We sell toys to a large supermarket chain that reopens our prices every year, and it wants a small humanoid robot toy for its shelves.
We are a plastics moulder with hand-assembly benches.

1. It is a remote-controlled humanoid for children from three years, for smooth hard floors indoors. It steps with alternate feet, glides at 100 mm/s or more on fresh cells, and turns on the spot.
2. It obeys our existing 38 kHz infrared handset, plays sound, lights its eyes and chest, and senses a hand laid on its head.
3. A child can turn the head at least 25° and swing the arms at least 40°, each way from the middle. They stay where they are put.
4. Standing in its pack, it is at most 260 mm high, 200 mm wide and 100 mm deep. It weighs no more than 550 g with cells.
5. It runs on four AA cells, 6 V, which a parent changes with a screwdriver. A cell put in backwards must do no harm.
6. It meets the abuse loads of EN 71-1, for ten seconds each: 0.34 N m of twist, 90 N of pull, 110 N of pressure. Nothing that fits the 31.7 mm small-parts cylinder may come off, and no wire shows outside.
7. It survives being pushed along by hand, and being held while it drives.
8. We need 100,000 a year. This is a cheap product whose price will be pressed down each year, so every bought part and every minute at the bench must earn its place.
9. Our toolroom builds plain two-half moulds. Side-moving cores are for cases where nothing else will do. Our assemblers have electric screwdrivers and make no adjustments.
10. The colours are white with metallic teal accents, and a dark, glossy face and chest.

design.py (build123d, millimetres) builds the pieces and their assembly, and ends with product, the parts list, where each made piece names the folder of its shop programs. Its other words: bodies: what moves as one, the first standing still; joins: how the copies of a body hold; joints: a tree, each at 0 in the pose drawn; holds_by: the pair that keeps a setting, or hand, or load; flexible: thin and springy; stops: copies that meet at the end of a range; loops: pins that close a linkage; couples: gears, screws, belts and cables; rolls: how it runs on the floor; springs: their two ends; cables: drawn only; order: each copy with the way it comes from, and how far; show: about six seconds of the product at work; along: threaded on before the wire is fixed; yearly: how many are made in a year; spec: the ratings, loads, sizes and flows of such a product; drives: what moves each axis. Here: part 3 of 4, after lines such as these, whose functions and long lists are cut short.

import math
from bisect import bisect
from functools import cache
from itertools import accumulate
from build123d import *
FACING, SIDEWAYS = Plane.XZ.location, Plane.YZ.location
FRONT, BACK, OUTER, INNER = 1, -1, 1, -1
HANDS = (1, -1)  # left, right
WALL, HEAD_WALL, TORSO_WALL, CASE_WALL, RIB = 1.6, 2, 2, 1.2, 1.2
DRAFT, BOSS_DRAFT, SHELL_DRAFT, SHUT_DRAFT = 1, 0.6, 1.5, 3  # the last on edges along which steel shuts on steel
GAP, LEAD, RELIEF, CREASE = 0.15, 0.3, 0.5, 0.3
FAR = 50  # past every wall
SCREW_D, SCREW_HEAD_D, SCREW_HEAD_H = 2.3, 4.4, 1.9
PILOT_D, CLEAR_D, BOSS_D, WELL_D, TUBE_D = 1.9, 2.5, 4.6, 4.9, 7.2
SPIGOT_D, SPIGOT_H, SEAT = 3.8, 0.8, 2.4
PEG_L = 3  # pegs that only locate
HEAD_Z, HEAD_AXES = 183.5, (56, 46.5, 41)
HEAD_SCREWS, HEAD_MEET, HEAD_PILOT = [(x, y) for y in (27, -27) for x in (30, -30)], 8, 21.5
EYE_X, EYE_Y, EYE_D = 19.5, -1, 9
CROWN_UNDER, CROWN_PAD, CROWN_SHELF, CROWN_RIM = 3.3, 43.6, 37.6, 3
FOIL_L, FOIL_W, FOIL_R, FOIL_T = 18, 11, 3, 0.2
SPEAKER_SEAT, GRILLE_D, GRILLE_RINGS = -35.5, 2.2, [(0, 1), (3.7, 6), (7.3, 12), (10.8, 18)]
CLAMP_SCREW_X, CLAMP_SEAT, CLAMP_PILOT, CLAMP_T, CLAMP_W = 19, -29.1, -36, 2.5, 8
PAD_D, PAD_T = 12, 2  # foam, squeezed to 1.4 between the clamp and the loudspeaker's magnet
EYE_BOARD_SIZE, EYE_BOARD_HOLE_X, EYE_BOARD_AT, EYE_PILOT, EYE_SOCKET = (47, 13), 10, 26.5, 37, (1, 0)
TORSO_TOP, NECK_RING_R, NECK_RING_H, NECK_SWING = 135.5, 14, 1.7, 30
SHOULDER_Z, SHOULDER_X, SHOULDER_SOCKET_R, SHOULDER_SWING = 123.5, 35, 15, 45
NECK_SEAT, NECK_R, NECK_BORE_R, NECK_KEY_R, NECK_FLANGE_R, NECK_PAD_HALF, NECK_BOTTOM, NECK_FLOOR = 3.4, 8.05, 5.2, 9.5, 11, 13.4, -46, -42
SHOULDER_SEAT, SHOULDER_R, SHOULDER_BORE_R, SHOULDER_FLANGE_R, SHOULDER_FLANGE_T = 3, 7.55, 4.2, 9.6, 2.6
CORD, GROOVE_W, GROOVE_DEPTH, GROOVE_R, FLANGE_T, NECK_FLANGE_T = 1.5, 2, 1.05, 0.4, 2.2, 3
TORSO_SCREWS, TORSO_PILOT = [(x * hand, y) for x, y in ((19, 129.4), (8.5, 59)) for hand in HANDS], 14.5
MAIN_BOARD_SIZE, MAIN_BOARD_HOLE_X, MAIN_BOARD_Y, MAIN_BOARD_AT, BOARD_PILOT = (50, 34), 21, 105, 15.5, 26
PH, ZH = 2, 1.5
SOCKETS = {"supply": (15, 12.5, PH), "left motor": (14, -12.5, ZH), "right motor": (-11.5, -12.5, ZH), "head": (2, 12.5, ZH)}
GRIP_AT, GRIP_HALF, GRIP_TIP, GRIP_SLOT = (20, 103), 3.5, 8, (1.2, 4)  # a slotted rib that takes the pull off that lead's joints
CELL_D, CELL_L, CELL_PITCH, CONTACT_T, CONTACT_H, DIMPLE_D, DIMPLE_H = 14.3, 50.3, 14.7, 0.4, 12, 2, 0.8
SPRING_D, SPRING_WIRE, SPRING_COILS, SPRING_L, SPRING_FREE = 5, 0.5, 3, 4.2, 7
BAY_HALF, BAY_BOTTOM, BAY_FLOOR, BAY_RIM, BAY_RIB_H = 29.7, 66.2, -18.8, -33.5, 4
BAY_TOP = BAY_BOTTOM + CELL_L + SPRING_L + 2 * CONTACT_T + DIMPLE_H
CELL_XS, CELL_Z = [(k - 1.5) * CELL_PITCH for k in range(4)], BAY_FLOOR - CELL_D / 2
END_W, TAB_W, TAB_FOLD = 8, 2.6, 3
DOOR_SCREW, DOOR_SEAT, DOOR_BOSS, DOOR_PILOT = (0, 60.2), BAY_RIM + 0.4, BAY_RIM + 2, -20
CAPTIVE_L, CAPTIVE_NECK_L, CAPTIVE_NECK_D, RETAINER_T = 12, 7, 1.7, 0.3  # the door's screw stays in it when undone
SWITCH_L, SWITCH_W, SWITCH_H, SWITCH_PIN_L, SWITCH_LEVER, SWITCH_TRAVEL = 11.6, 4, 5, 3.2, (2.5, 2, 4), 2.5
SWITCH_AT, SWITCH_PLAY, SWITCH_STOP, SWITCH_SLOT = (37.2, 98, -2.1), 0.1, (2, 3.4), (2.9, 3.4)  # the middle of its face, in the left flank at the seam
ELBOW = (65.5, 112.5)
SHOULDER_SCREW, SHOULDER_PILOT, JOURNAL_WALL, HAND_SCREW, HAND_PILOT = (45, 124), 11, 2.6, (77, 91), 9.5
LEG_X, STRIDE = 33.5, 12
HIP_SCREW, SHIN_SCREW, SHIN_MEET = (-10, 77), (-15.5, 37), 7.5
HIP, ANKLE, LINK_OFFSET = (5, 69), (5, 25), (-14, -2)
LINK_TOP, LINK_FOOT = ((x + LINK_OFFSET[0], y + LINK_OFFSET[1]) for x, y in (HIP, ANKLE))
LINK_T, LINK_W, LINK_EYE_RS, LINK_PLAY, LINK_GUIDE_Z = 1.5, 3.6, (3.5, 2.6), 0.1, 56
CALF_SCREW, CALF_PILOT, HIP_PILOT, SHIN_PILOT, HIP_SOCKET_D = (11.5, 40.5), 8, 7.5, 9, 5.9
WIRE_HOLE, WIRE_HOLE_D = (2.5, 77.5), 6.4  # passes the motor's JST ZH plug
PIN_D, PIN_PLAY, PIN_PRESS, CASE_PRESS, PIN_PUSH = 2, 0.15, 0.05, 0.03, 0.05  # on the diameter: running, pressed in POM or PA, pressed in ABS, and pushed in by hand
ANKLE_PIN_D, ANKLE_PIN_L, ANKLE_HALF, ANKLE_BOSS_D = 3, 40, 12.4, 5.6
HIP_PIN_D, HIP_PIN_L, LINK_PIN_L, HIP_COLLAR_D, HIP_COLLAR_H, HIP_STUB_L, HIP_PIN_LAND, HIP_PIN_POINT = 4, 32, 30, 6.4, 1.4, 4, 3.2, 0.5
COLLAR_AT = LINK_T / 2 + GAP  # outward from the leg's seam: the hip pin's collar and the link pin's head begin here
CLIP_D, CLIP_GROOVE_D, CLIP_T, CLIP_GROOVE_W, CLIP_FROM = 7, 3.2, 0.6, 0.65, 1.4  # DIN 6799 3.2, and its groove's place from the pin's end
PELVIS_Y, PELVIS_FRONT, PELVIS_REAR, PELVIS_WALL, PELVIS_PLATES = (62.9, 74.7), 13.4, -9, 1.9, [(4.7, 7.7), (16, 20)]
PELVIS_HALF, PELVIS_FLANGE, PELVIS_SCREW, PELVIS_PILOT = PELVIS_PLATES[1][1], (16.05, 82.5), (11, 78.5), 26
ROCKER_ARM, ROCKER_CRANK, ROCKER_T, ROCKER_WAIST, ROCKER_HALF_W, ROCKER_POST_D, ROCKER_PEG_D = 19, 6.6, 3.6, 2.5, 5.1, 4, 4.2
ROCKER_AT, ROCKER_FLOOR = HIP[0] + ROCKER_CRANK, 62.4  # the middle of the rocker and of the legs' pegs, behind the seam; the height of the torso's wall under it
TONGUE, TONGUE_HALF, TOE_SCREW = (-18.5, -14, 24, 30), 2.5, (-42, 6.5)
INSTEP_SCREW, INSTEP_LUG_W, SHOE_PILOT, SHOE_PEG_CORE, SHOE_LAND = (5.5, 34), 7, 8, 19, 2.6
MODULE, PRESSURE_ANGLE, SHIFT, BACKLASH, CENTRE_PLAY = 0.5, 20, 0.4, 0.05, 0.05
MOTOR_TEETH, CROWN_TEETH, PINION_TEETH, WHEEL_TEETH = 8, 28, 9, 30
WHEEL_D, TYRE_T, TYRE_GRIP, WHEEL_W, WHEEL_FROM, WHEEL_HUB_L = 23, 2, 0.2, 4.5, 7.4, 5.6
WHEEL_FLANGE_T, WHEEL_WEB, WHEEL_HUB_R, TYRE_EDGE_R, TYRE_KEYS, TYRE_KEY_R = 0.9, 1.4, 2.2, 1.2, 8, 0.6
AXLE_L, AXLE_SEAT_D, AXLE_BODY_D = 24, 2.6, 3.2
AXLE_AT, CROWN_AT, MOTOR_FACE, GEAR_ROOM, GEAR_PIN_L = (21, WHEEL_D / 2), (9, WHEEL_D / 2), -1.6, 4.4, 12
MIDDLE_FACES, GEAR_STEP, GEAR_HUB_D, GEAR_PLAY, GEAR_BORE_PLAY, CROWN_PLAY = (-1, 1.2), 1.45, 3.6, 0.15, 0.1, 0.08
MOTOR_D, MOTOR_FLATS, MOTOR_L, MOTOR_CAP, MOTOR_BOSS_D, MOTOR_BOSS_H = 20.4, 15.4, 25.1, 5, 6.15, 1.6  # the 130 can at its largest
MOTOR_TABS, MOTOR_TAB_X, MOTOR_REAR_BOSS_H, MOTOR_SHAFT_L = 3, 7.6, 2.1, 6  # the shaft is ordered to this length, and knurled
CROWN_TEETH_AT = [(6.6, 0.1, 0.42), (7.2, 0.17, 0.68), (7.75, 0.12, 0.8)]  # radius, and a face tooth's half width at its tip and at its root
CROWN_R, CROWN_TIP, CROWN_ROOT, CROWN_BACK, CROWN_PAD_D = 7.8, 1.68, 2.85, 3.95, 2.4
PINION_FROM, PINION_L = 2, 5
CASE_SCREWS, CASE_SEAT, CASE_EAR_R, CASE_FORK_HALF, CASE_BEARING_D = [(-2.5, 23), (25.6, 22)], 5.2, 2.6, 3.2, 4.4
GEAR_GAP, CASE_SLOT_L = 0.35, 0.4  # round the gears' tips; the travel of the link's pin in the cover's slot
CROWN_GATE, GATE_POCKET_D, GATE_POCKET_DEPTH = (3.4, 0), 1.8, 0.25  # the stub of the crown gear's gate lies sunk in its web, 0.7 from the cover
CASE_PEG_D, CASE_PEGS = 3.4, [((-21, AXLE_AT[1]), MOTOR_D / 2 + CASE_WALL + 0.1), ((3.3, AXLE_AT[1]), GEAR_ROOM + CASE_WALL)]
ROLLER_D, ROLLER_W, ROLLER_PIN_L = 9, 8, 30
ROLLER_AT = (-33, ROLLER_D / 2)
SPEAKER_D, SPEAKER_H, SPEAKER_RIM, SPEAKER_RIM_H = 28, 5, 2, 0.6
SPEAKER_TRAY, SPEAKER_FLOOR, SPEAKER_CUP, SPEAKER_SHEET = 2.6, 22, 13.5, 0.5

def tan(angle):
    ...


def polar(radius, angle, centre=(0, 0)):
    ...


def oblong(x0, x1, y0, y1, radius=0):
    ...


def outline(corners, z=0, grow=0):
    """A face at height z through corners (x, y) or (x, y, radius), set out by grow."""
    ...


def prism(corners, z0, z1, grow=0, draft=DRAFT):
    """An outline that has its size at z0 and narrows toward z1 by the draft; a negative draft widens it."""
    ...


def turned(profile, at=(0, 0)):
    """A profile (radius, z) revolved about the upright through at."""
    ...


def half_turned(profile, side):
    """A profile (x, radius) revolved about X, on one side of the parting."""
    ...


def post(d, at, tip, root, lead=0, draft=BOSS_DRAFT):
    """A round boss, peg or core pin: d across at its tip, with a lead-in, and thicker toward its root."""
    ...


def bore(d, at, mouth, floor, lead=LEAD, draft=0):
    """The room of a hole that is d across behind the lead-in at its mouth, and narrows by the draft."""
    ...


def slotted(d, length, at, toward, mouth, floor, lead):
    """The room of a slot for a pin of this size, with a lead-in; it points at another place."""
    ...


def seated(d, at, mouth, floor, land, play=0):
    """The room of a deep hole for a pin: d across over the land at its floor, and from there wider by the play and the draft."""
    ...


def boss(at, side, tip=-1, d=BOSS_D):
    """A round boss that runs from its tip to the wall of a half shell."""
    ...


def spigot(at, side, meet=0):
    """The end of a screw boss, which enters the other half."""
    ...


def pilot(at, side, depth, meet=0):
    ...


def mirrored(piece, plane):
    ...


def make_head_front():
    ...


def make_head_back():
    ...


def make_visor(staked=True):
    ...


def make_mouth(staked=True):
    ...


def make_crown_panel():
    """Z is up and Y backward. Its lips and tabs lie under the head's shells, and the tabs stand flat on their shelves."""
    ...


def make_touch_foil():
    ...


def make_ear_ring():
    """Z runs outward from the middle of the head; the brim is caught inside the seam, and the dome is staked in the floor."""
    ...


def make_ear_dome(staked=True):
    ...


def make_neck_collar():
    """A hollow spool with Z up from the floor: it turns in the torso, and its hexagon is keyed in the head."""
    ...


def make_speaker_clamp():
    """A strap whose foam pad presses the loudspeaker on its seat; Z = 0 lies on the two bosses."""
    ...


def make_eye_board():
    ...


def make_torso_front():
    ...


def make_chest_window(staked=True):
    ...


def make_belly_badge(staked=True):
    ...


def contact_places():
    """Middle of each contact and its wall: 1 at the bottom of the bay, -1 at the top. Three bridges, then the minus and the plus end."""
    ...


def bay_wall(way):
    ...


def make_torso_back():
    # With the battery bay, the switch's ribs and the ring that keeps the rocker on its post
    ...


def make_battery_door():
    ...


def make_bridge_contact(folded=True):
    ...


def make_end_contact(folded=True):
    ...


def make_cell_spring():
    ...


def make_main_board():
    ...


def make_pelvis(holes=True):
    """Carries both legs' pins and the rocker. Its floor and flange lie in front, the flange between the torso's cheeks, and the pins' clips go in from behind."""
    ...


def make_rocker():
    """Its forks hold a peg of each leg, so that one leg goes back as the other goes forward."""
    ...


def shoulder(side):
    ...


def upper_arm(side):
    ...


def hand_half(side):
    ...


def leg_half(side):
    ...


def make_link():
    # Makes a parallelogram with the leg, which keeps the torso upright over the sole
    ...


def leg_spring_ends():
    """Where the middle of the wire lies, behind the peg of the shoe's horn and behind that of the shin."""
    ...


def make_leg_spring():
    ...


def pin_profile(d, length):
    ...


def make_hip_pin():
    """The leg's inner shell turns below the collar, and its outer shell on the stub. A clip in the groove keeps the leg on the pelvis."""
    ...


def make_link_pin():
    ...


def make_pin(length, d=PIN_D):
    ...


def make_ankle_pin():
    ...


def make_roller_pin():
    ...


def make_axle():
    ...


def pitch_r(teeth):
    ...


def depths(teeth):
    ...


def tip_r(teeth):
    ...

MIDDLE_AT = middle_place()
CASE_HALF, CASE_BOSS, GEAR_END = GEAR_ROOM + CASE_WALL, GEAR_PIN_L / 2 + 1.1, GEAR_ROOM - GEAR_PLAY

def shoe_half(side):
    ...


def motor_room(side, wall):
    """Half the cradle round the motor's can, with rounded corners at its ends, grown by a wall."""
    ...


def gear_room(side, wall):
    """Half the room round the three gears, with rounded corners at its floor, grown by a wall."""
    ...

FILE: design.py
def gearbox_half(side):
    # The same two halves serve both feet; the pins are pressed in the case, and the screws enter the cover, at +Z
    y, fork = AXLE_AT[1], LINK_T / 2 + 0.2
    top, back = y + MOTOR_FLATS / 2 + CASE_WALL, MOTOR_FACE - MOTOR_L
    ear = lambda at, high, r=CASE_EAR_R: prism(oblong(at[0] - r, at[0] + r, top - 5, at[1] + r, r - 0.2), 0, side * high, draft=BOSS_DRAFT)
    with BuildPart() as half:
        add([motor_room(side, CASE_WALL), gear_room(side, CASE_WALL), ear(LINK_FOOT, CASE_BOSS), ear(ANKLE, CASE_HALF, ANKLE_BOSS_D / 2 + 0.2)])
        add([*(ear(at, CASE_SEAT if side == OUTER else CASE_HALF) for at in CASE_SCREWS),
             *(post(CASE_BEARING_D, at, side * CASE_BOSS, side * GEAR_ROOM) for at in (CROWN_AT, MIDDLE_AT, AXLE_AT))])
        add([post(CASE_PEG_D, at, side * (high + PEG_L), side * (high - 0.9), LEAD, 0) for at, high in CASE_PEGS])
        with BuildPart(mode=Mode.SUBTRACT):
            add([motor_room(side, 0), gear_room(side, 0)])
            if side == INNER:
                add(boss(CROWN_AT, side, GEAR_STEP, CASE_BEARING_D - 0.2), mode=Mode.SUBTRACT)  # the crown gear's pinion runs against it
            else:  # backs the crown gear where it meshes
                add(boss((CROWN_AT[0] - CROWN_R + CROWN_PAD_D / 2 + 0.2, y), side, CROWN_BACK + CROWN_PLAY, CROWN_PAD_D), mode=Mode.SUBTRACT)
        add(Pos(Y=y) * half_turned(oblong(MOTOR_FACE - 1, MOTOR_FACE + 2, 0, (MOTOR_BOSS_D + PIN_PUSH) / 2), side), mode=Mode.SUBTRACT)
        add(prism(oblong(back - 3, back + 1, y - 3.4, y + 3.4), 0, side * (MOTOR_TAB_X + 0.9), draft=SHUT_DRAFT), mode=Mode.SUBTRACT)  # for the motor's rear bearing and terminals
        add(prism(oblong(LINK_FOOT[0] - CASE_FORK_HALF, LINK_FOOT[0] + CASE_FORK_HALF, top - 0.15, FAR), 0, side * fork, draft=0), mode=Mode.SUBTRACT)  # the link's fork
        if side == INNER:
            starts = [(CROWN_AT, GEAR_STEP), (MIDDLE_AT, GEAR_ROOM), (LINK_FOOT, fork)]
            add([bore(PIN_D - CASE_PRESS, at, -start, -GEAR_PIN_L / 2, 0.2) for at, start in starts], mode=Mode.SUBTRACT)
        else:  # carries the pins' other ends: the gears' pins locate it, the link's pin lies in a slot that points at them, and the spigots have room
            floor, gears = GEAR_PIN_L / 2 + 0.1, (Vector(CROWN_AT) + Vector(MIDDLE_AT)) / 2
            add([bore(PIN_D + PIN_PUSH, at, GEAR_ROOM, floor, 0.2) for at in (CROWN_AT, MIDDLE_AT)], mode=Mode.SUBTRACT)
            add(slotted(PIN_D + PIN_PUSH, CASE_SLOT_L, LINK_FOOT, tuple(gears), fork, floor, 0.2), mode=Mode.SUBTRACT)
        add([bore(PIN_D + PIN_PLAY, AXLE_AT, side * GEAR_ROOM, side * 10, 0.2), seated(ANKLE_PIN_D + PIN_PLAY, ANKLE, side * CASE_HALF, -side * 0.1, SHOE_LAND)], mode=Mode.SUBTRACT)
        for at in CASE_SCREWS:
            if side == INNER:
                add(spigot(at, side))
                add(pilot(at, side, 10), mode=Mode.SUBTRACT)
            else:
                add([bore(SPIGOT_D + 0.25, at, 0, SPIGOT_H, 0.1), post(CLEAR_D, at, 0, 10), post(SCREW_HEAD_D + 0.3, at, CASE_SEAT, 10)], mode=Mode.SUBTRACT)
    return half.part


def make_gearbox_case():
    return gearbox_half(INNER)


def make_gearbox_cover():
    return gearbox_half(OUTER)


def teeth(count, z0, z1):
    """Involute teeth, the first on +X. Pinions are shifted out, and wheels in by as much."""
    shift, pitch, tip = math.copysign(SHIFT, 12 - count), pitch_r(count), tip_r(count)
    base, root = pitch * math.cos(math.radians(PRESSURE_ANGLE)), pitch - MODULE * depths(count)[1]
    foot = 1 if shift > 0 else 1.12  # a wheel's teeth widen toward their root
    involute = lambda r: math.tan(a := math.acos(min(base / r, 1))) - a
    half = lambda r: math.degrees((MODULE * (math.pi / 2 + 2 * shift * tan(PRESSURE_ANGLE)) - BACKLASH / 2) / (2 * pitch) + involute(pitch) - involute(r))
    start, step = max(base, root + 0.15), 360 / count
    radii = (start, (start + tip) / 2, tip)
    with BuildPart() as wheel:
        with BuildSketch(Plane.XY.offset(z0)):
            with BuildLine():
                for k in range(count):
                    for way in (-1, 1):
                        Line(polar(root, k * step + way * foot * half(start)), polar(start, k * step + way * half(start)))
                        ThreePointArc(*(polar(r, k * step + way * half(r)) for r in radii))
                    Line(polar(tip, k * step - half(tip)), polar(tip, k * step + half(tip)))
                    Line(polar(root, k * step + foot * half(start)), polar(root, (k + 1) * step - foot * half(start)))
            make_face()
        extrude(amount=z1 - z0)
    return wheel.part


def make_motor_pinion():
    """It is pressed on until the shaft's end meets the floor of its bore."""
    with BuildPart() as pinion:
        add(teeth(MOTOR_TEETH, 0, PINION_L))
        add(bore(PIN_D - PIN_PRESS, (0, 0), 0, MOTOR_SHAFT_L - PINION_FROM, 0.15), mode=Mode.SUBTRACT)
    return pinion.part


def make_crown_gear():
    """Face teeth that look toward the motor's axis at Z = 0, with a gap on -X, and the first spur pinion."""
    hub, end = CASE_BEARING_D / 2, GEAR_ROOM - CROWN_PLAY
    flank = lambda x, tip, root: Plane.YZ.offset(x) * outline([(-root, CROWN_ROOT + 0.1), (-tip, CROWN_TIP), (tip, CROWN_TIP), (root, CROWN_ROOT + 0.1)])
    with BuildPart() as tooth:
        loft([flank(*row) for row in CROWN_TEETH_AT], ruled=True)
    with BuildPart() as gear:
        add(turned([(0, CROWN_ROOT), (CROWN_R, CROWN_ROOT), (CROWN_R, CROWN_BACK), (hub, CROWN_BACK), (hub, end), (0, end)]))
        with PolarLocations(0, CROWN_TEETH, 180 / CROWN_TEETH):
            add(tooth.part)
        add(teeth(PINION_TEETH, GEAR_PLAY - GEAR_STEP, CROWN_ROOT))
        add(bore(PIN_D + GEAR_BORE_PLAY, (0, 0), end, -GEAR_ROOM, 0.2), mode=Mode.SUBTRACT)
        add(post(GATE_POCKET_D, CROWN_GATE, CROWN_BACK - GATE_POCKET_DEPTH, end, draft=10), mode=Mode.SUBTRACT)
    return gear.part


def make_middle_gear():
    low, high = MIDDLE_FACES
    with BuildPart() as gear:
        add([teeth(WHEEL_TEETH, low, high), teeth(PINION_TEETH, -GEAR_END, low), post(GEAR_HUB_D, (0, 0), GEAR_END, high, draft=0)])
        add(bore(PIN_D + GEAR_BORE_PLAY, (0, 0), GEAR_END, -GEAR_ROOM, 0.15), mode=Mode.SUBTRACT)
    return gear.part


def make_output_gear():
    with BuildPart() as gear:
        add([teeth(WHEEL_TEETH, GEAR_PLAY - GEAR_END, -GEAR_STEP), post(CASE_BEARING_D + 0.4, (0, 0), -GEAR_END, -GEAR_STEP, draft=0)])
        add(bore(AXLE_SEAT_D - PIN_PRESS, (0, 0), -GEAR_STEP, -GEAR_ROOM, 0.1), mode=Mode.SUBTRACT)
    return gear.part


def tyre_keys(top):
    """Half-round ribs on the wheel's rim, which lie in grooves of the tyre."""
    return [post(2 * TYRE_KEY_R, polar(WHEEL_D / 2 - TYRE_T - TYRE_GRIP, 360 * (k + 0.5) / TYRE_KEYS), top, WHEEL_FLANGE_T / 2, draft=0) for k in range(TYRE_KEYS)]


def make_wheel():
    """Z = 0 faces the gearbox. The tyre lies against the flange."""
    rim = WHEEL_D / 2 - TYRE_T
    with BuildPart() as wheel:
        add(turned([(0, 0), (rim + 1, 0), (rim + 1, WHEEL_FLANGE_T), (rim, WHEEL_FLANGE_T), (rim, WHEEL_W - LEAD), (rim - LEAD, WHEEL_W),
                    (rim - RIB, WHEEL_W), (rim - RIB - 0.1, WHEEL_WEB), (WHEEL_HUB_R + 0.1, WHEEL_WEB), (WHEEL_HUB_R, WHEEL_HUB_L), (0, WHEEL_HUB_L)]))
        add(tyre_keys(WHEEL_W - 1))
        add(bore(PIN_D - PIN_PRESS, (0, 0), 0, AXLE_L / 2 - WHEEL_FROM), mode=Mode.SUBTRACT)
    return wheel.part


def make_tyre():
    inner = WHEEL_D / 2 - TYRE_T - TYRE_GRIP
    with BuildPart() as tyre:
        add(turned([(inner, WHEEL_FLANGE_T), (WHEEL_D / 2, WHEEL_FLANGE_T), (WHEEL_D / 2, WHEEL_W, TYRE_EDGE_R), (inner, WHEEL_W)]))
        add(tyre_keys(WHEEL_W + 1), mode=Mode.SUBTRACT)
    return tyre.part


def make_roller():
    r, half = ROLLER_D / 2, ROLLER_W / 2
    with BuildPart() as roller:
        add(turned([(0, -half), (r - 0.7, -half), (r - 0.3, 0.4 - half), (r, 0), (r - 0.3, half - 0.4), (r - 0.7, half), (0, half)]))
        add(bore(PIN_D + PIN_PLAY, (0, 0), -half, half + 1), mode=Mode.SUBTRACT)
    return roller.part


# ---------------------------------------------------------------- bought parts
def make_screw(length):
    r, head = SCREW_D / 2, SCREW_HEAD_D / 2
    with BuildPart() as screw:
        add(turned([(0, -length), (0.25, -length), (r, 1.8 - length), (r, 0), (head, 0), (head, 1.1), (1.45, SCREW_HEAD_H), (0, SCREW_HEAD_H)]))
        with BuildSketch(Plane.XY.offset(SCREW_HEAD_H)):  # cross recess
            Rectangle(2.4, 0.55)
            Rectangle(0.55, 2.4)
        extrude(amount=-1.1, mode=Mode.SUBTRACT)
    return screw.part


def make_o_ring(journal_r):
    with BuildPart() as ring:
        Torus(journal_r - GROOVE_DEPTH + CORD / 2, CORD / 2)
    return ring.part


def make_clip():
    """Open toward +X."""
    with BuildPart() as clip:
        with BuildSketch():
            Circle(CLIP_D / 2)
            Circle(CLIP_GROOVE_D / 2, mode=Mode.SUBTRACT)
            Rectangle(CLIP_D, 0.85 * CLIP_GROOVE_D, align=(Align.MIN, Align.CENTER), mode=Mode.SUBTRACT)
        extrude(amount=CLIP_T)
    return clip.part


def make_speaker_pad():
    return turned(oblong(0, PAD_D / 2, -PAD_T, 0))


def make_door_screw():
    r, neck, head = SCREW_D / 2, CAPTIVE_NECK_D / 2, SCREW_HEAD_D / 2
    with BuildPart() as screw:
        add(make_screw(CAPTIVE_NECK_L))
        add(turned(oblong(neck, head, -CAPTIVE_L, 0)), mode=Mode.SUBTRACT)
        add(turned([(0, -CAPTIVE_L), (neck, -CAPTIVE_L), (r, 0.4 - CAPTIVE_L), (r, -CAPTIVE_NECK_L), (neck, -CAPTIVE_NECK_L), (neck, 0), (0, 0)]))
    return screw.part


def make_screw_retainer():
    return turned(oblong(CAPTIVE_NECK_D / 2 + 0.05, SCREW_HEAD_D / 2, 0, RETAINER_T))


def make_cell():
    r = CELL_D / 2
    return turned([(0, 0), (r, 0, 0.4), (r, CELL_L - 1.2, 0.4), (2.55, CELL_L - 1.2), (2.55, CELL_L), (0, CELL_L)])


def make_motor():
    """Its front lies on Z = 0 and its shaft points to +Z."""
    with BuildPart() as motor:
        for grow, top, length in ((0, 0, MOTOR_L - MOTOR_CAP), (-0.4, MOTOR_CAP - MOTOR_L, MOTOR_CAP)):  # can and end cap
            with BuildSketch(Plane.XY.offset(top)):
                Circle(MOTOR_D / 2 + grow)
                Rectangle(MOTOR_D + 1, MOTOR_FLATS + 2 * grow, mode=Mode.INTERSECT)
            extrude(amount=-length)
        fillet(motor.faces().sort_by(Axis.Z)[-1].edges(), 0.9)
        add(post(MOTOR_BOSS_D, (0, 0), MOTOR_BOSS_H, -MOTOR_L - MOTOR_REAR_BOSS_H, draft=0))
        add(post(PIN_D + 0.04, (0, 0), MOTOR_BOSS_H, -2.6, draft=0), mode=Mode.SUBTRACT)
        with Locations(*((hand * MOTOR_TAB_X, 0, -MOTOR_L - MOTOR_TABS / 2) for hand in HANDS)):
            Box(0.4, 2, MOTOR_TABS)
    return motor.part


def make_motor_shaft():
    return turned([(r, z - 2.5) for r, z in pin_profile(PIN_D, MOTOR_SHAFT_L + 2.5)])


def make_speaker_basket():
    """The rim's front lies on Z = 0, and the sound goes to +Z."""
    a, b, g, t = SPEAKER_D / 2 - SPEAKER_RIM - 0.8, SPEAKER_FLOOR / 2, -SPEAKER_RIM_H, SPEAKER_SHEET
    with BuildPart() as basket:
        add(turned([(0, -SPEAKER_TRAY), (b, -SPEAKER_TRAY), (a, g), (a + 0.8, g), (a + 0.8, 0), (SPEAKER_D / 2, 0), (SPEAKER_D / 2, g - t), (a + t, g - t), (b + 0.4, -SPEAKER_TRAY - t),
                    (SPEAKER_CUP / 2, -SPEAKER_TRAY - t), (SPEAKER_CUP / 2, -SPEAKER_H, 0.5), (0, -SPEAKER_H)]))
        with PolarLocations((SPEAKER_CUP + SPEAKER_FLOOR) / 4, 6):
            Cylinder(1.1, 10, mode=Mode.SUBTRACT)
        with Locations((0, -(SPEAKER_FLOOR + SPEAKER_CUP) / 4, -SPEAKER_TRAY - t - 0.3)):  # terminal strip
            Box(5, 3.4, 0.6)
    return basket.part


def make_speaker_cone():
    a, g, low = SPEAKER_D / 2 - SPEAKER_RIM, -SPEAKER_RIM_H, 0.6 - SPEAKER_TRAY
    curve = [(0, low + 1.2), (2.5, low + 0.9), (4.9, low), (a - 2.8, g), (a - 0.02, g)]
    return turned(curve + [(r, z + 0.25) for r, z in reversed(curve)])


def make_switch_body():
    """The lever's face lies on Z = 0, and the pins point to -Z."""
    with BuildPart() as switch:
        add(prism(oblong(-SWITCH_L / 2, SWITCH_L / 2, -SWITCH_W / 2, SWITCH_W / 2), 0, -SWITCH_H, draft=0))
        Box(SWITCH_LEVER[0] + SWITCH_TRAVEL + 0.04, SWITCH_LEVER[1] + 0.2, 2, mode=Mode.SUBTRACT)
        with Locations(*((k * SWITCH_TRAVEL, 0, -SWITCH_H - SWITCH_PIN_L / 2) for k in (-1, 0, 1))):
            Box(0.6, 0.4, SWITCH_PIN_L)
    return switch.part


def make_switch_lever():
    long, wide, high = SWITCH_LEVER
    return prism(oblong(-(long + SWITCH_TRAVEL) / 2, (long - SWITCH_TRAVEL) / 2, -wide / 2, wide / 2), -0.95, high, draft=0)


# ---------------------------------------------------------------- left and right halves of the limbs
def make_left_shoulder_front():
    return shoulder(FRONT)


def make_right_shoulder_front():
    return mirrored(shoulder(FRONT), Plane.YZ)


def make_left_shoulder_back():
    return shoulder(BACK)


def make_right_shoulder_back():
    return mirrored(shoulder(BACK), Plane.YZ)


def make_left_upper_arm_front():
    return upper_arm(FRONT)


def make_right_upper_arm_front():
    return mirrored(upper_arm(FRONT), Plane.YZ)


def make_left_upper_arm_back():
    return upper_arm(BACK)


def make_right_upper_arm_back():
    return mirrored(upper_arm(BACK), Plane.YZ)


def make_left_hand_front():
    return hand_half(FRONT)


def make_right_hand_front():
    return mirrored(hand_half(FRONT), Plane.YZ)


def make_left_hand_back():
    return hand_half(BACK)


def make_right_hand_back():
    return mirrored(hand_half(BACK), Plane.YZ)


def make_left_leg_outer():
    return leg_half(OUTER)


def make_right_leg_outer():
    return mirrored(leg_half(OUTER), Plane.XY)


def make_left_leg_inner():
    return leg_half(INNER)


def make_right_leg_inner():
    return mirrored(leg_half(INNER), Plane.XY)


def make_left_shoe_outer():
    return shoe_half(OUTER)


def make_right_shoe_outer():
    return mirrored(shoe_half(OUTER), Plane.XY)


def make_left_shoe_inner():
    return shoe_half(INNER)


def make_right_shoe_inner():
    return mirrored(shoe_half(INNER), Plane.XY)


# ---------------------------------------------------------------- places
HEAD = Pos(Z=HEAD_Z) * FACING
FEET = [Pos(X=hand * LEG_X) * SIDEWAYS for hand in HANDS]

OVER = Rot(X=180)


def meshed(turn, driver, driven, start, stop):
    """The angle at which a gear at stop stands in mesh with one at start that is turned so far."""
    line = math.degrees(math.atan2(stop[1] - start[1], stop[0] - start[0]))
    return line + 180 + (line - turn) * driver / driven + 180 / driven


MIDDLE_TURN = meshed(0, PINION_TEETH, WHEEL_TEETH, CROWN_AT, MIDDLE_AT)
OUTPUT_TURN = meshed(MIDDLE_TURN, PINION_TEETH, WHEEL_TEETH, MIDDLE_AT, AXLE_AT)


def outward(hand, at, z, way=1):
    """A place on a leg or foot, z outward from its seam; the copy's Z points outward, or inward for way -1."""
    return FEET[hand < 0] * Pos(*at, hand * z) * Rot(X=90 - 90 * hand * way)


def on_wall(x, way, lift=0, z=BAY_FLOOR):
    """A place on the bottom or top wall of the battery bay; the copy's Z points into the bay."""
    return FACING * Plane((x, bay_wall(way) + way * lift, z), x_dir=(way, 0, 0), z_dir=(0, way, 0)).location


CELL_WAYS = [-1, 1, -1, 1]  # the wall at which each cell's minus end meets its spring
MOTOR_PLACE, SWITCH_PLACE = Pos(MOTOR_FACE, AXLE_AT[1]) * Rot(Y=90), FACING * Plane(SWITCH_AT, x_dir=(0, -1, 0), z_dir=(1, 0, 0)).location
HOOKS = leg_spring_ends()
SPRING_PLACE = Plane(HOOKS[0], x_dir=(HOOKS[1] - HOOKS[0]).cross(Vector(0, 0, 1)), z_dir=HOOKS[1] - HOOKS[0]).location
CLIP_AT = LEG_X + COLLAR_AT - HIP_PIN_L + CLIP_FROM + CLIP_GROOVE_W / 2

if __name__ == "__main__":
    screw, long_screw = make_screw(8), make_screw(10)
    ear_ring, ear_dome, shoulder_ring, gear_pin, roller_pin = make_ear_ring(), make_ear_dome(), make_o_ring(SHOULDER_R), make_pin(GEAR_PIN_L), make_roller_pin()
    bridge, end_contact, spring, cell = make_bridge_contact(), make_end_contact(), make_cell_spring(), make_cell()
    link, hip_pin, link_pin, ankle_pin, axle = make_link(), make_hip_pin(), make_link_pin(), make_ankle_pin(), make_axle()
    clip, leg_spring = make_clip(), make_leg_spring()
    case, cover, motor, shaft, roller, wheel, tyre = make_gearbox_case(), make_gearbox_cover(), make_motor(), make_motor_shaft(), make_roller(), make_wheel(), make_tyre()
    pinion, crown_gear, middle_gear, output_gear = make_motor_pinion(), make_crown_gear(), make_middle_gear(), make_output_gear()
    wheel_places = [outward(hand, AXLE_AT, way * WHEEL_FROM, way) for hand in HANDS for way in (1, -1)]
    assembly = Compound(children=[
        FACING * make_torso_back(),  # Torso back-1
        FACING * make_torso_front(),  # Torso front-1
        FACING * make_chest_window(),  # Chest window-1
        FACING * make_belly_badge(),  # Belly badge-1
        *[FACING * Pos(*at, -SEAT) * OVER * screw for at in TORSO_SCREWS],  # Torso screw
        FACING * Pos(0, MAIN_BOARD_Y, MAIN_BOARD_AT) * make_main_board(),  # Main board-1
        *[FACING * Pos(hand * MAIN_BOARD_HOLE_X, MAIN_BOARD_Y, MAIN_BOARD_AT) * OVER * screw for hand in HANDS],  # Board screw
        *[on_wall(x, way) * bridge for x, way in contact_places()[:3]],  # Bridge contact
        *[on_wall(x, way) * end_contact for x, way in contact_places()[3:]],  # End contact
        *[on_wall(x, way, CONTACT_T, CELL_Z) * spring for x, way in zip(CELL_XS, CELL_WAYS)],  # Cell spring
        *[on_wall(x, way, CONTACT_T + SPRING_L, CELL_Z) * cell for x, way in zip(CELL_XS, CELL_WAYS)],  # Cell
        FACING * make_battery_door(),  # Battery door-1
        FACING * Pos(*DOOR_SCREW, DOOR_SEAT) * OVER * make_door_screw(),  # Door screw-1
        FACING * Pos(*DOOR_SCREW, DOOR_BOSS) * OVER * make_screw_retainer(),  # Screw retainer-1
        SWITCH_PLACE * make_switch_body(),  # Switch body-1
        SWITCH_PLACE * make_switch_lever(),  # Switch lever-1
        FACING * make_pelvis(),  # Pelvis-1
        *[FACING * Pos(hand * PELVIS_SCREW[0], PELVIS_SCREW[1], PELVIS_FRONT - SEAT) * OVER * screw for hand in HANDS],  # Pelvis screw
        *[outward(hand, HIP, COLLAR_AT - HIP_PIN_L) * hip_pin for hand in HANDS],  # Hip pin
        *[SIDEWAYS * Pos(*HIP, hand * CLIP_AT - CLIP_T / 2) * Rot(Z=180) * clip for hand in HANDS],  # Hip clip
        *[outward(hand, LINK_TOP, COLLAR_AT - LINK_PIN_L) * link_pin for hand in HANDS],  # Link pin
        FACING * Pos(0, HIP[1], -ROCKER_AT - ROCKER_T / 2) * make_rocker(),  # Rocker-1
        make_neck_collar(),  # Neck collar-1
        Pos(Z=TORSO_TOP - NECK_SEAT / 2) * make_o_ring(NECK_R),  # Neck ring-1
        HEAD * make_head_front(),  # Head front-1
        HEAD * make_head_back(),  # Head back-1
        *[HEAD * Pos(*at, HEAD_MEET - SEAT) * OVER * screw for at in HEAD_SCREWS],  # Head screw
        HEAD * make_visor(),  # Visor-1
        HEAD * make_mouth(),  # Mouth-1
        Pos(Z=HEAD_Z) * make_crown_panel(),  # Crown panel-1
        Pos(Z=HEAD_Z + CROWN_PAD - FOIL_T) * make_touch_foil(),  # Touch foil-1
        *[Pos(Z=HEAD_Z) * Rot(Y=90 * hand) * ear_ring for hand in HANDS],  # Ear ring
        *[Pos(Z=HEAD_Z) * Rot(Y=90 * hand) * ear_dome for hand in HANDS],  # Ear dome
        HEAD * Pos(0, EYE_Y, EYE_BOARD_AT) * make_eye_board(),  # Eye board-1
        *[HEAD * Pos(hand * EYE_BOARD_HOLE_X, EYE_Y, EYE_BOARD_AT) * OVER * screw for hand in HANDS],  # Eye screw
        HEAD * Pos(Z=SPEAKER_SEAT) * Rot(Y=180) * make_speaker_basket(),  # Speaker basket-1
        HEAD * Pos(Z=SPEAKER_SEAT) * Rot(Y=180) * make_speaker_cone(),  # Speaker cone-1
        HEAD * Pos(Z=CLAMP_SEAT) * make_speaker_clamp(),  # Speaker clamp-1
        HEAD * Pos(Z=CLAMP_SEAT) * make_speaker_pad(),  # Speaker pad-1
        *[HEAD * Pos(hand * CLAMP_SCREW_X, 0, CLAMP_SEAT + CLAMP_T) * screw for hand in HANDS],  # Clamp screw
        FACING * make_left_shoulder_front(),  # Left shoulder front-1
        FACING * make_left_shoulder_back(),  # Left shoulder back-1
        FACING * make_left_upper_arm_front(),  # Left upper arm front-1
        FACING * make_left_upper_arm_back(),  # Left upper arm back-1
        FACING * make_left_hand_front(),  # Left hand front-1
        FACING * make_left_hand_back(),  # Left hand back-1
        FACING * make_right_shoulder_front(),  # Right shoulder front-1
        FACING * make_right_shoulder_back(),  # Right shoulder back-1
        FACING * make_right_upper_arm_front(),  # Right upper arm front-1
        FACING * make_right_upper_arm_back(),  # Right upper arm back-1
        FACING * make_right_hand_front(),  # Right hand front-1
        FACING * make_right_hand_back(),  # Right hand back-1
        *[FACING * Pos(hand * SHOULDER_SCREW[0], SHOULDER_SCREW[1], -SEAT) * OVER * screw for hand in HANDS],  # Shoulder screw
        *[FACING * Pos(hand * ELBOW[0], ELBOW[1], -SEAT) * OVER * screw for hand in HANDS],  # Arm screw
        *[FACING * Pos(hand * HAND_SCREW[0], HAND_SCREW[1], -SEAT) * OVER * screw for hand in HANDS],  # Hand screw
        *[Pos(hand * (SHOULDER_X - SHOULDER_SEAT / 2), 0, SHOULDER_Z) * SIDEWAYS * shoulder_ring for hand in HANDS],  # Shoulder ring
        FEET[0] * make_left_leg_outer(),  # Left leg outer-1
        FEET[0] * make_left_leg_inner(),  # Left leg inner-1
        FEET[1] * make_right_leg_outer(),  # Right leg outer-1
        FEET[1] * make_right_leg_inner(),  # Right leg inner-1
        *[outward(hand, HIP_SCREW, SEAT) * screw for hand in HANDS],  # Hip screw
        *[outward(hand, SHIN_SCREW, -SHIN_MEET - SEAT, -1) * screw for hand in HANDS],  # Shin screw
        *[outward(hand, CALF_SCREW, -SEAT, -1) * screw for hand in HANDS],  # Calf screw
        *[foot * Pos(LINK_TOP[0], (LINK_TOP[1] + LINK_FOOT[1]) / 2, -LINK_T / 2) * link for foot in FEET],  # Link
        *[foot * SPRING_PLACE * leg_spring for foot in FEET],  # Leg spring
        *[foot * Pos(*ANKLE, -ANKLE_PIN_L / 2) * ankle_pin for foot in FEET],  # Ankle pin
        FEET[0] * make_left_shoe_outer(),  # Left shoe outer-1
        FEET[0] * make_left_shoe_inner(),  # Left shoe inner-1
        FEET[1] * make_right_shoe_outer(),  # Right shoe outer-1
        FEET[1] * make_right_shoe_inner(),  # Right shoe inner-1
        *[outward(hand, at, -SEAT, -1) * screw for hand in HANDS for at in (TOE_SCREW, INSTEP_SCREW)],  # Shoe screw
        *[foot * case for foot in FEET],  # Gearbox case
        *[foot * cover for foot in FEET],  # Gearbox cover
        *[foot * Pos(*at, CASE_SEAT) * long_screw for foot in FEET for at in CASE_SCREWS],  # Gearbox screw
        *[foot * Pos(*at, -GEAR_PIN_L / 2) * gear_pin for foot in FEET for at in (CROWN_AT, MIDDLE_AT, LINK_FOOT)],  # Gearbox pin
        *[foot * MOTOR_PLACE * motor for foot in FEET],  # Motor
        *[foot * MOTOR_PLACE * shaft for foot in FEET],  # Motor shaft
        *[foot * MOTOR_PLACE * Pos(Z=PINION_FROM) * pinion for foot in FEET],  # Motor pinion
        *[foot * Pos(*CROWN_AT) * crown_gear for foot in FEET],  # Crown gear
        *[foot * Pos(*MIDDLE_AT) * Rot(Z=MIDDLE_TURN) * middle_gear for foot in FEET],  # Middle gear
        *[foot * Pos(*AXLE_AT) * Rot(Z=OUTPUT_TURN) * output_gear for foot in FEET],  # Output gear
        *[foot * Pos(*AXLE_AT) * axle for foot in FEET],  # Axle
        *[place * wheel for place in wheel_places],  # Wheel
        *[place * tyre for place in wheel_places],  # Tyre
        *[foot * Pos(*ROLLER_AT) * roller for foot in FEET],  # Roller
        *[foot * Pos(*ROLLER_AT, -ROLLER_PIN_L / 2) * roller_pin for foot in FEET],  # Roller pin
    ])

# ---------------------------------------------------------------- product
WHITE, TEAL, BLACK, SMOKE, NATURAL = "#f4f3f8 plastic", "#27b0cf paint", "#141416 plastic", "#08080c plastic", "#e9e6dc plastic"
AHEAD, BEHIND, LEFT, RIGHT, ABOVE, BELOW = [0, -1, 0], [0, 1, 0], [1, 0, 0], [-1, 0, 0], [0, 0, 1], [0, 0, -1]
LIMBS = (("Left", 1, 1), ("Right", -1, 2))  # name, hand, and the number of its copies
MOTOR_NAME = "small brushed DC motor 130, 6 V, 4800 rpm, 0.46 A stalled, knurled shaft"
SPEAKER_NAME, SWITCH_NAME = "small loudspeaker 28 x 5, 8 ohm, 0.5 W", "slide switch SPDT, 11.6 x 4, 12 V 1 A"
RATIO = CROWN_TEETH / MOTOR_TEETH * (WHEEL_TEETH / PINION_TEETH) ** 2
MOTOR_RPM, MOTOR_TORQUE, MOTOR_STALL, EFFICIENCY = 3800, 0.00083, 0.0043, 0.6


def made(material, finish, *names, **more):
    return {name: {"folder": name.lower().replace(" ", "_"), "material": material, "finish": finish, **more} for name in names}


def halves(part, *sides):
    return [f"{name} {part} {side}" for name, _, _ in LIMBS for side in sides]


def copies(name, *numbers):
    return [f"{name}-{number}" for number in numbers]


def put(what, way=None, travel=0):
    return {"put": [what] if isinstance(what, str) else what, **({"from": way, "travel": travel} if way else {})}


def group(name, *steps):
    return {"group": name, "steps": list(steps)}


def hinge(name, on, moves, at, axis=LEFT, **more):
    return {"name": name, "type": "hinge", "on": on, "moves": moves, "at": list(at), "axis": axis, **more}


def lead(colour, *points, d=0.8):
    """A stranded wire through points (body, x, y, z)."""
    spots = [Vector(*point[1:]) for point in points]
    runs = [(b - a).normalized() for a, b in zip(spots, spots[1:])]
    ways = [(a + b).normalized() for a, b in zip(runs[:1] + runs, runs + runs[-1:])]
    return {"d": d, "finish": f"{colour} plastic", "through": [[point[0], list(spot), list(way)] for point, spot, way in zip(points, spots, ways)]}


def plug(socket, pin):
    """A wire's first two points, from a socket's pin on the main board."""
    x, y, pitch = SOCKETS[socket]
    return [("torso", x - (pin - 1) * pitch, out - MAIN_BOARD_AT, MAIN_BOARD_Y + y) for out in (0, 8)]


def supply_lead(colour, pin, *points):
    """From the board through a loop, which lets the back shell lie beside the front one, and through the grip."""
    (x, z), y = GRIP_AT, GRIP_TIP + GRIP_SLOT[1] + 0.5 - 1.3 * pin
    loop = [(4, 0, 113), (-14, y - 5, 110), (-24, y - 2, 103), (-14, y, 96), (2, y, 98), (x - 7, y, z), (x + 2, y, z)]
    return lead(colour, *plug("supply", pin), *(("torso", a, b, c - 1.5 * (pin - 1) * (k < 2)) for k, (a, b, c) in enumerate(loop)), *(("torso", *point) for point in points), d=1)


def motor_lead(name, hand, pin):
    foot, leg, s = f"{name} foot", f"{name} leg", hand * (3 - 2 * pin)
    on = lambda body, across, y, z: (body, hand * (LEG_X + across), y, z)
    tab, (y, z) = MOTOR_FACE - MOTOR_L - MOTOR_TABS + 0.4, WIRE_HOLE
    over_case = [(-8.8, -6, 26)] if s < 0 else [(-1, -2.5, 27.3), (5, -2.5, 27), (8.8, -6, 25)]
    over_case += [(9 * s, -13, 22.5), (9.6 * s, -19, 19.6), (9.4 * s, -26, 17.6)]
    return lead("red" if pin == 1 else "black", *plug(f"{name} motor", pin),
                ("torso", hand * (12.5 - 0.6 * s), y - 3 + 0.5 * s, 85), ("torso", hand * 17, y + 0.5 * s, z + 0.6),
                on(leg, -10.5, y + 0.5 * s, z), on(leg, -5, -2.2, 73.5 + 0.6 * s), on(leg, -4.5 + 0.5 * s, -2.5, 64),
                on(leg, -5 + 0.5 * s, -2, 50), on(leg, -4.5 + 0.5 * s, -3.5, 38),
                on(foot, -2.3 + 0.5 * s, -4, 30.5), *(on(foot, *point) for point in over_case),
                on(foot, 8.2 * s, tab, 15.2), on(foot, MOTOR_TAB_X * s, tab, AXLE_AT[1] + 1))


def head_lead(colour, pin, *points):
    x, y = polar(1.6, 72 * pin)
    return lead(colour, *plug("head", pin), ("torso", x, y + 1, 125), ("head", x, y, 143), *(("head", a, b, HEAD_Z + c) for a, b, c in points))


def limb(name, hand, n):
    """Bodies, joins, joints and steps of one side."""
    side, out, inward = name.lower(), [hand, 0, 0], [-hand, 0, 0]
    own = lambda *pieces: [f"{name} {piece}-1" for piece in pieces]
    one = lambda *pieces: [f"{piece}-{n}" for piece in pieces]
    two = lambda piece: copies(piece, 2 * n - 1, 2 * n)
    spot = lambda at: (hand * LEG_X, *at)
    pins, wheels, tyres = copies("Gearbox pin", 3 * n - 2, 3 * n - 1, 3 * n), two("Wheel"), two("Tyre")
    foot, leg, arm, stride = f"{side} foot", f"{side} leg", f"{side} arm", [-STRIDE, STRIDE]
    shells = own(*(f"{part} {half}" for part in ("shoulder", "upper arm", "hand") for half in ("front", "back")))
    shoulder_front, shoulder_back, upper_front, upper_back, hand_front, hand_back = shells
    leg_outer, leg_inner, shoe_outer, shoe_inner = own("leg outer", "leg inner", "shoe outer", "shoe inner")
    return {
        "bodies": {arm: shells + one("Shoulder screw", "Arm screw", "Hand screw", "Shoulder ring"),
                   leg: [leg_outer, leg_inner, *one("Hip screw", "Shin screw", "Calf screw", "Ankle pin", "Leg spring")], f"{side} link": one("Link"),
                   foot: [shoe_outer, shoe_inner, *one("Gearbox case", "Gearbox cover", "Motor", "Roller pin"), *two("Shoe screw"), *two("Gearbox screw"), *pins],
                   f"{side} wheels": one("Axle", "Output gear") + wheels + tyres, f"{side} middle gear": one("Middle gear"), f"{side} crown gear": one("Crown gear"),
                   f"{side} rotor": one("Motor shaft", "Motor pinion"), f"{side} roller": one("Roller")},
        "joins": [*([pin, *one("Gearbox case"), "press"] for pin in pins),
                  [*one("Motor pinion", "Motor shaft"), "press"], [*one("Output gear", "Axle"), "press"], [*one("Ear dome", "Ear ring"), "stake"],
                  *([wheel, *one("Axle"), "press"] for wheel in wheels), *([tyre, wheel, "press"] for tyre, wheel in zip(tyres, wheels))],
        "joints": [hinge(f"{side} shoulder", "torso", arm, (hand * SHOULDER_X, 0, SHOULDER_Z), range=[-SHOULDER_SWING, SHOULDER_SWING],
                         holds_by=[*one("Shoulder ring"), "Torso front-1"]),
                   hinge(f"{side} hip", "torso", leg, spot(HIP), range=stride),  # the feet's drives swing it against the legs' springs
                   hinge(f"{side} ankle", leg, foot, spot(ANKLE), range=stride),
                   hinge(f"{side} link", "torso", f"{side} link", spot(LINK_TOP), range=stride),
                   hinge(f"{side} wheel", foot, f"{side} wheels", spot(AXLE_AT)),
                   hinge(f"{side} middle gear", foot, f"{side} middle gear", spot(MIDDLE_AT)),
                   hinge(f"{side} crown gear", foot, f"{side} crown gear", spot(CROWN_AT)),
                   hinge(f"{side} motor", foot, f"{side} rotor", spot((MOTOR_FACE, AXLE_AT[1])), BEHIND),
                   hinge(f"{side} roller", foot, f"{side} roller", spot(ROLLER_AT))],
        "stops": [{"joint": f"{side} shoulder", "at": -SHOULDER_SWING, "between": [shoulder_front, "Torso front-1"]},
                  {"joint": f"{side} shoulder", "at": SHOULDER_SWING, "between": [shoulder_back, "Torso back-1"]},
                  *({"joint": f"{side} hip", "at": end, "between": [leg_inner, *one("Link pin")]} for end in stride)],
        "loops": [{"between": [f"{side} link", foot], "at": list(spot(LINK_FOOT)), "axis": LEFT}],
        "springs": [{"copy": f"Leg spring-{n}", **{end: [on, [hand * LEG_X, hook.X, hook.Y]] for end, on, hook in zip(("from", "to"), (foot, leg), HOOKS)}}],
        "couples": [{"follows": f"{side} middle gear", "drive": f"{side} wheel", "ratio": -WHEEL_TEETH / PINION_TEETH, "between": one("Middle gear", "Output gear")},
                    {"follows": f"{side} crown gear", "drive": f"{side} middle gear", "ratio": -WHEEL_TEETH / PINION_TEETH, "between": one("Crown gear", "Middle gear")},
                    {"follows": f"{side} motor", "drive": f"{side} crown gear", "ratio": CROWN_TEETH / MOTOR_TEETH, "between": one("Motor pinion", "Crown gear")}],
        "drives": [{"joint": f"{side} wheel", "by": one("Motor", "Motor shaft"), "rated": round(MOTOR_TORQUE * RATIO * EFFICIENCY, 3),
                    "peak": round(MOTOR_STALL * RATIO * EFFICIENCY, 3), "speed": round(6 * MOTOR_RPM / RATIO), "brake": False}],
        "order": [group(f"{side} motor", put(one("Motor", "Motor shaft")), put(one("Motor pinion"), BEHIND, 10)),
                  group(f"{side} axle", put(one("Axle")), put(one("Output gear"), RIGHT, 20)),
                  *(group(f"wheel {wheel[-1]}", put(wheel), put(tyre, way, 8)) for wheel, tyre, way in zip(wheels, tyres, (out, inward))),
                  group(f"{side} gearbox", put(one("Gearbox case")), put(pins, LEFT, 15), put(f"@{side} axle", LEFT, 25), put(f"@{side} motor", LEFT, 25),
                        put(one("Middle gear"), LEFT, 20), put(one("Crown gear"), LEFT, 20), put(one("Link"), LEFT, 15), put(one("Gearbox cover"), LEFT, 20),
                        put(two("Gearbox screw"), LEFT, 15), *(put(f"@wheel {wheel[-1]}", way, 10) for wheel, way in zip(wheels, (out, inward)))),
                  group(foot, put(shoe_outer), put(f"@{side} gearbox", inward, 25), put(one("Roller pin"), inward, 25), put(one("Roller"), inward, 20),
                        put(one("Leg spring"), inward, 10), put(shoe_inner, inward, 25), put(two("Shoe screw"), inward, 25)),
                  # With the outer shell still off, the spring is hooked on and the link pin goes through the link's eye in view; both pins then stand out of the finished leg
                  group(leg, put(leg_inner), put(f"@{foot}", out, 35), put(one("Hip pin", "Link pin"), out, 40), put(one("Ankle pin"), out, 50),
                        put(leg_outer, out, 35), put(one("Hip screw"), out, 25), put(one("Shin screw", "Calf screw"), inward, 25)),
                  group(f"{side} shoulder", put(shoulder_front), put(shoulder_back, BEHIND, 10), put(one("Shoulder screw"), BEHIND, 25),
                        put(one("Shoulder ring"), inward, 10)),
                  group(f"{side} hand", put(hand_front), put(hand_back, BEHIND, 10), put(one("Hand screw"), BEHIND, 25)),
                  group(arm, put(upper_front), put(f"@{side} shoulder", BEHIND, 20), put(f"@{side} hand", BEHIND, 20),
                        put(upper_back, BEHIND, 20), put(one("Arm screw"), BEHIND, 25)),
                  group(f"{side} ear", put(one("Ear ring")), put(one("Ear dome"), out, 12))],
    }


def both(key):
    left, right = (limb(*side)[key] for side in LIMBS)
    return {**left, **right} if key == "bodies" else left + right


SPRUNG = list(zip(copies("Cell spring", 1, 2, 3, 4), ("End contact-1", "Bridge contact-1", "Bridge contact-3", "Bridge contact-2")))
TAB_AT = -BAY_FLOOR - WALL - CONTACT_T, BAY_TOP - TAB_FOLD / 2
SWITCH_PIN, SWITCH_Y, SWITCH_Z = SWITCH_AT[0] - SWITCH_H - SWITCH_PIN_L, -SWITCH_AT[2], SWITCH_AT[1]
ROCKER_SWING = STRIDE * ROCKER_CRANK / ROCKER_ARM
STEP = (HIP[1] - ANKLE[1]) * math.sin(math.radians(STRIDE))  # of a foot, ahead of the hips or behind them
SPEAKER_TAGS = -SPEAKER_SEAT - SPEAKER_TRAY - SPEAKER_SHEET - 0.6, -(SPEAKER_FLOOR + SPEAKER_CUP) / 4

product = {
    "name": "Lezo toy robot",
    "yearly": 100000,
    "pieces": {
        **made("ABS", WHITE, "Torso back", "Torso front", "Battery door", "Head front", "Head back", "Neck collar", "Speaker clamp", "Pelvis",
               *halves("shoulder", "front", "back"), *halves("hand", "front", "back"), *halves("leg", "outer", "inner")),
        **made("ABS", TEAL, "Crown panel", *halves("upper arm", "front", "back"), *halves("shoe", "outer", "inner")),
        **made("ABS", TEAL, "Mouth", "Belly badge", "Ear dome", set=True),
        **made("ABS", BLACK, "Ear ring", "Gearbox case", "Gearbox cover"),  # the axle runs greased in the case, at 120 rpm and 0.15 MPa at most
        **made("PC", SMOKE, "Visor", "Chest window", set=True),  # smoked, and clear to the lamps and to infrared
        **made("acetal (POM)", NATURAL, "Rocker", "Motor pinion", "Middle gear", "Wheel", "Roller"),
        **made("PA6", NATURAL, "Crown gear", "Output gear"),
        **made("TPE", "dark grey rubber", "Tyre"),
        **made("bolt steel 23MnB4", "nickel", "Hip pin", "Link pin"),
        **made("cold-heading steel C10C", "nickel", "Ankle pin", "Roller pin", "Axle"),
        **made("steel DC01", "nickel", "Link"),
        **made("steel DC01", "nickel", "Bridge contact", "End contact", set=True),  # stiff plates: the coil springs do the pressing
        **made("spring steel", "nickel", "Cell spring", "Leg spring"),
        **made("copper", "copper", "Touch foil"),
        **made("FR4", "green", "Main board", "Eye board"),
        **{f"{name} screw": {"bought": "TAPPING 2.3x8"} for name in ("Torso", "Board", "Head", "Eye", "Clamp", "Shoulder", "Arm", "Hand", "Pelvis", "Hip", "Shin", "Calf", "Shoe")},
        "Hip clip": {"bought": f"DIN6799 {CLIP_GROOVE_D}"},
        "Door screw": {"bought": f"captive tapping screw 2.3 x {CAPTIVE_L}, relieved shank", "material": "steel", "finish": "nickel", "grams": 0.4,
                       "threads": [{"male": True, "d": SCREW_D, "pitch": -1, "from": [0, 0, -CAPTIVE_NECK_L], "to": [0, 0, -CAPTIVE_L]}]},
        "Screw retainer": {"bought": "push-on screw retainer 1.8 x 4.4 x 0.3", "material": "nylon", "finish": NATURAL, "grams": 0.01, "flexible": True},
        "Speaker pad": {"bought": f"self-adhesive foam pad {PAD_D} x {PAD_T}", "material": "EVA foam", "finish": "black rubber", "grams": 0.02},
        "Gearbox screw": {"bought": "TAPPING 2.3x10"},
        "Gearbox pin": {"bought": f"ISO2338 2x{GEAR_PIN_L}"},
        "Neck ring": {"bought": "ORING 14x1.5"},
        "Shoulder ring": {"bought": "ORING 13x1.5"},
        "Cell": {"bought": "CELL AA", "grams": 23},
        "Motor": {"bought": MOTOR_NAME, "material": "steel", "finish": "zinc steel", "grams": 23.7},
        "Motor shaft": {"bought": MOTOR_NAME, "material": "steel", "finish": "steel", "grams": 0.3},
        "Speaker basket": {"bought": SPEAKER_NAME, "material": "zinc steel", "finish": "zinc steel", "grams": 5.3},
        "Speaker cone": {"bought": SPEAKER_NAME, "material": "polyester film", "finish": "black", "grams": 0.2, "flexible": True},
        "Switch body": {"bought": SWITCH_NAME, "material": "zinc steel", "finish": "zinc steel", "grams": 0.5},
        "Switch lever": {"bought": SWITCH_NAME, "material": "pom", "finish": "black plastic", "grams": 0.04},
    },
    "bodies": {
        "torso": ["Torso back-1"],
        "head": [*(f"{name}-1" for name in ("Neck collar", "Neck ring", "Head front", "Head back", "Visor", "Mouth", "Crown panel", "Touch foil", "Eye board",
                                            "Speaker basket", "Speaker cone", "Speaker clamp", "Speaker pad")),
                 *copies("Head screw", 1, 2, 3, 4), *(copy for name in ("Ear ring", "Ear dome", "Eye screw", "Clamp screw") for copy in copies(name, 1, 2))],
        "rocker": ["Rocker-1"],
        "switch lever": ["Switch lever-1"],
        **both("bodies"),
    },
    "joins": [["Visor-1", "Head front-1", "stake"], ["Mouth-1", "Head front-1", "stake"],
              ["Chest window-1", "Torso front-1", "stake"], ["Belly badge-1", "Torso front-1", "stake"],
              ["Speaker pad-1", "Speaker clamp-1", "glue"], ["Touch foil-1", "Crown panel-1", "glue"],
              ["Switch body-1", "Torso back-1", "glue"],  # a dab of hot melt keeps it between its ribs until the shells are shut
              *([spring, plate, "solder"] for spring, plate in SPRUNG),
              *([plate, "Torso back-1", "stake"] for plate in copies("Bridge contact", 1, 2, 3) + copies("End contact", 1, 2)), *both("joins")],
    "joints": [hinge("neck", "torso", "head", (0, 0, TORSO_TOP), ABOVE, range=[-NECK_SWING, NECK_SWING], holds_by=["Neck ring-1", "Torso front-1"]),
               hinge("rocker", "torso", "rocker", (0, ROCKER_AT, HIP[1]), AHEAD, range=[-ROCKER_SWING, ROCKER_SWING]),
               {"name": "switch", "type": "slide", "on": "torso", "moves": "switch lever", "at": [SWITCH_AT[0], SWITCH_Y, SWITCH_Z], "axis": BELOW, "range": [0, SWITCH_TRAVEL],
                "holds_by": ["Switch lever-1", "Switch body-1"]},
               *both("joints")],
    "stops": [{"joint": "neck", "at": -NECK_SWING, "between": ["Neck collar-1", "Torso front-1"]},
              {"joint": "neck", "at": NECK_SWING, "between": ["Neck collar-1", "Torso back-1"]},
              *({"joint": "switch", "at": end, "between": ["Switch lever-1", "Switch body-1"]} for end in (0, SWITCH_TRAVEL)), *both("stops")],
    "loops": both("loops"),
    "springs": both("springs"),
    "couples": [{"follows": "rocker", "drive": "left hip", "ratio": ROCKER_CRANK / ROCKER_ARM, "between": ["Rocker-1", "Left leg inner-1"]},
                {"follows": "right hip", "drive": "rocker", "ratio": -ROCKER_ARM / ROCKER_CRANK, "between": ["Right leg inner-1", "Rocker-1"]}, *both("couples")],
    "drives": both("drives"),
    "rolls": {"along": AHEAD, "wheels": [["left wheel", "Tyre-1"], ["right wheel", "Tyre-3"], ["left roller", "Roller-1"], ["right roller", "Roller-2"]]},
    # Supply: four AA cells, 6 V, 0.4 A running with sound and 1.1 A as both motors start. Plus runs from its end contact through the slide switch,
    # which cuts everything, to J1 and a 1.1 A resettable fuse. The bay's rails keep a reversed cell from making contact.
    # 6 V rail, clamped at 8 V against motors that are turned by hand: two H-bridges of four MOSFETs (4 A) feed the left motor from J2 and the right motor from J3,
    # 0.45 A each at stall, through two wires down each leg. The controller reads a shunt under each bridge, and stops a motor that has stalled for half a second.
    # The lamps and the loudspeaker are switched on this rail too.
    # 3.3 V rail: from a low-dropout regulator, 30 mA, for controller, sound store and, through a filter, the infrared receiver; at 0.9 V a cell it keeps 2.9 V as both motors start.
    # J4, five wires through the neck: 1 and 2 to the loudspeaker, 3 and 4 to the eye board, 5 from the touch foil to the controller's touch input.
    # There are no brakes or encoders: moves are timed. Each lead ends in a JST plug or is soldered, with a bead of hot melt for relief;
    # the plugs and the hot melt aren't drawn
    "cables": [
        lead("red", ("torso", CELL_XS[3], *TAB_AT), ("torso", 23, 12, 117), ("torso", 24.5, 5, 108), ("torso", 23.5, 0, 99),
             *(("torso", x, SWITCH_Y, SWITCH_Z - SWITCH_TRAVEL) for x in (25.5, SWITCH_PIN)), d=1),  # the lever is slid down for on
        supply_lead("red", 1, (25.5, 7, 101), (26, SWITCH_Y + 1, SWITCH_Z + 0.5), (SWITCH_PIN, SWITCH_Y, SWITCH_Z)),
        supply_lead("black", 2, (26, 10.5, 107), (21, 11.5, 112), (0, 12, 114), (-16, 11, 117), (CELL_XS[0], 13, TAB_AT[1]), (CELL_XS[0], *TAB_AT)),
        *(motor_lead(name.lower(), hand, pin) for name, hand, _ in LIMBS for pin in (1, 2)),
        *(head_lead("yellow", pin, (x, 10, -22), (x, 24, SPEAKER_TAGS[1]), (x, *SPEAKER_TAGS)) for pin, x in ((1, 1.4), (2, -1.4))),
        *(head_lead(colour, pin, (x, -5, -20), (x, 9 - EYE_BOARD_AT, EYE_Y + EYE_SOCKET[1]), (x, -EYE_BOARD_AT, EYE_Y + EYE_SOCKET[1]))
          for colour, pin, x in (("blue", 3, EYE_SOCKET[0]), ("black", 4, EYE_SOCKET[0] - PH))),
        head_lead("green", 5, (6, 0, 0), (4, 0, 30), (4, 0, CROWN_PAD - FOIL_T)),
    ],
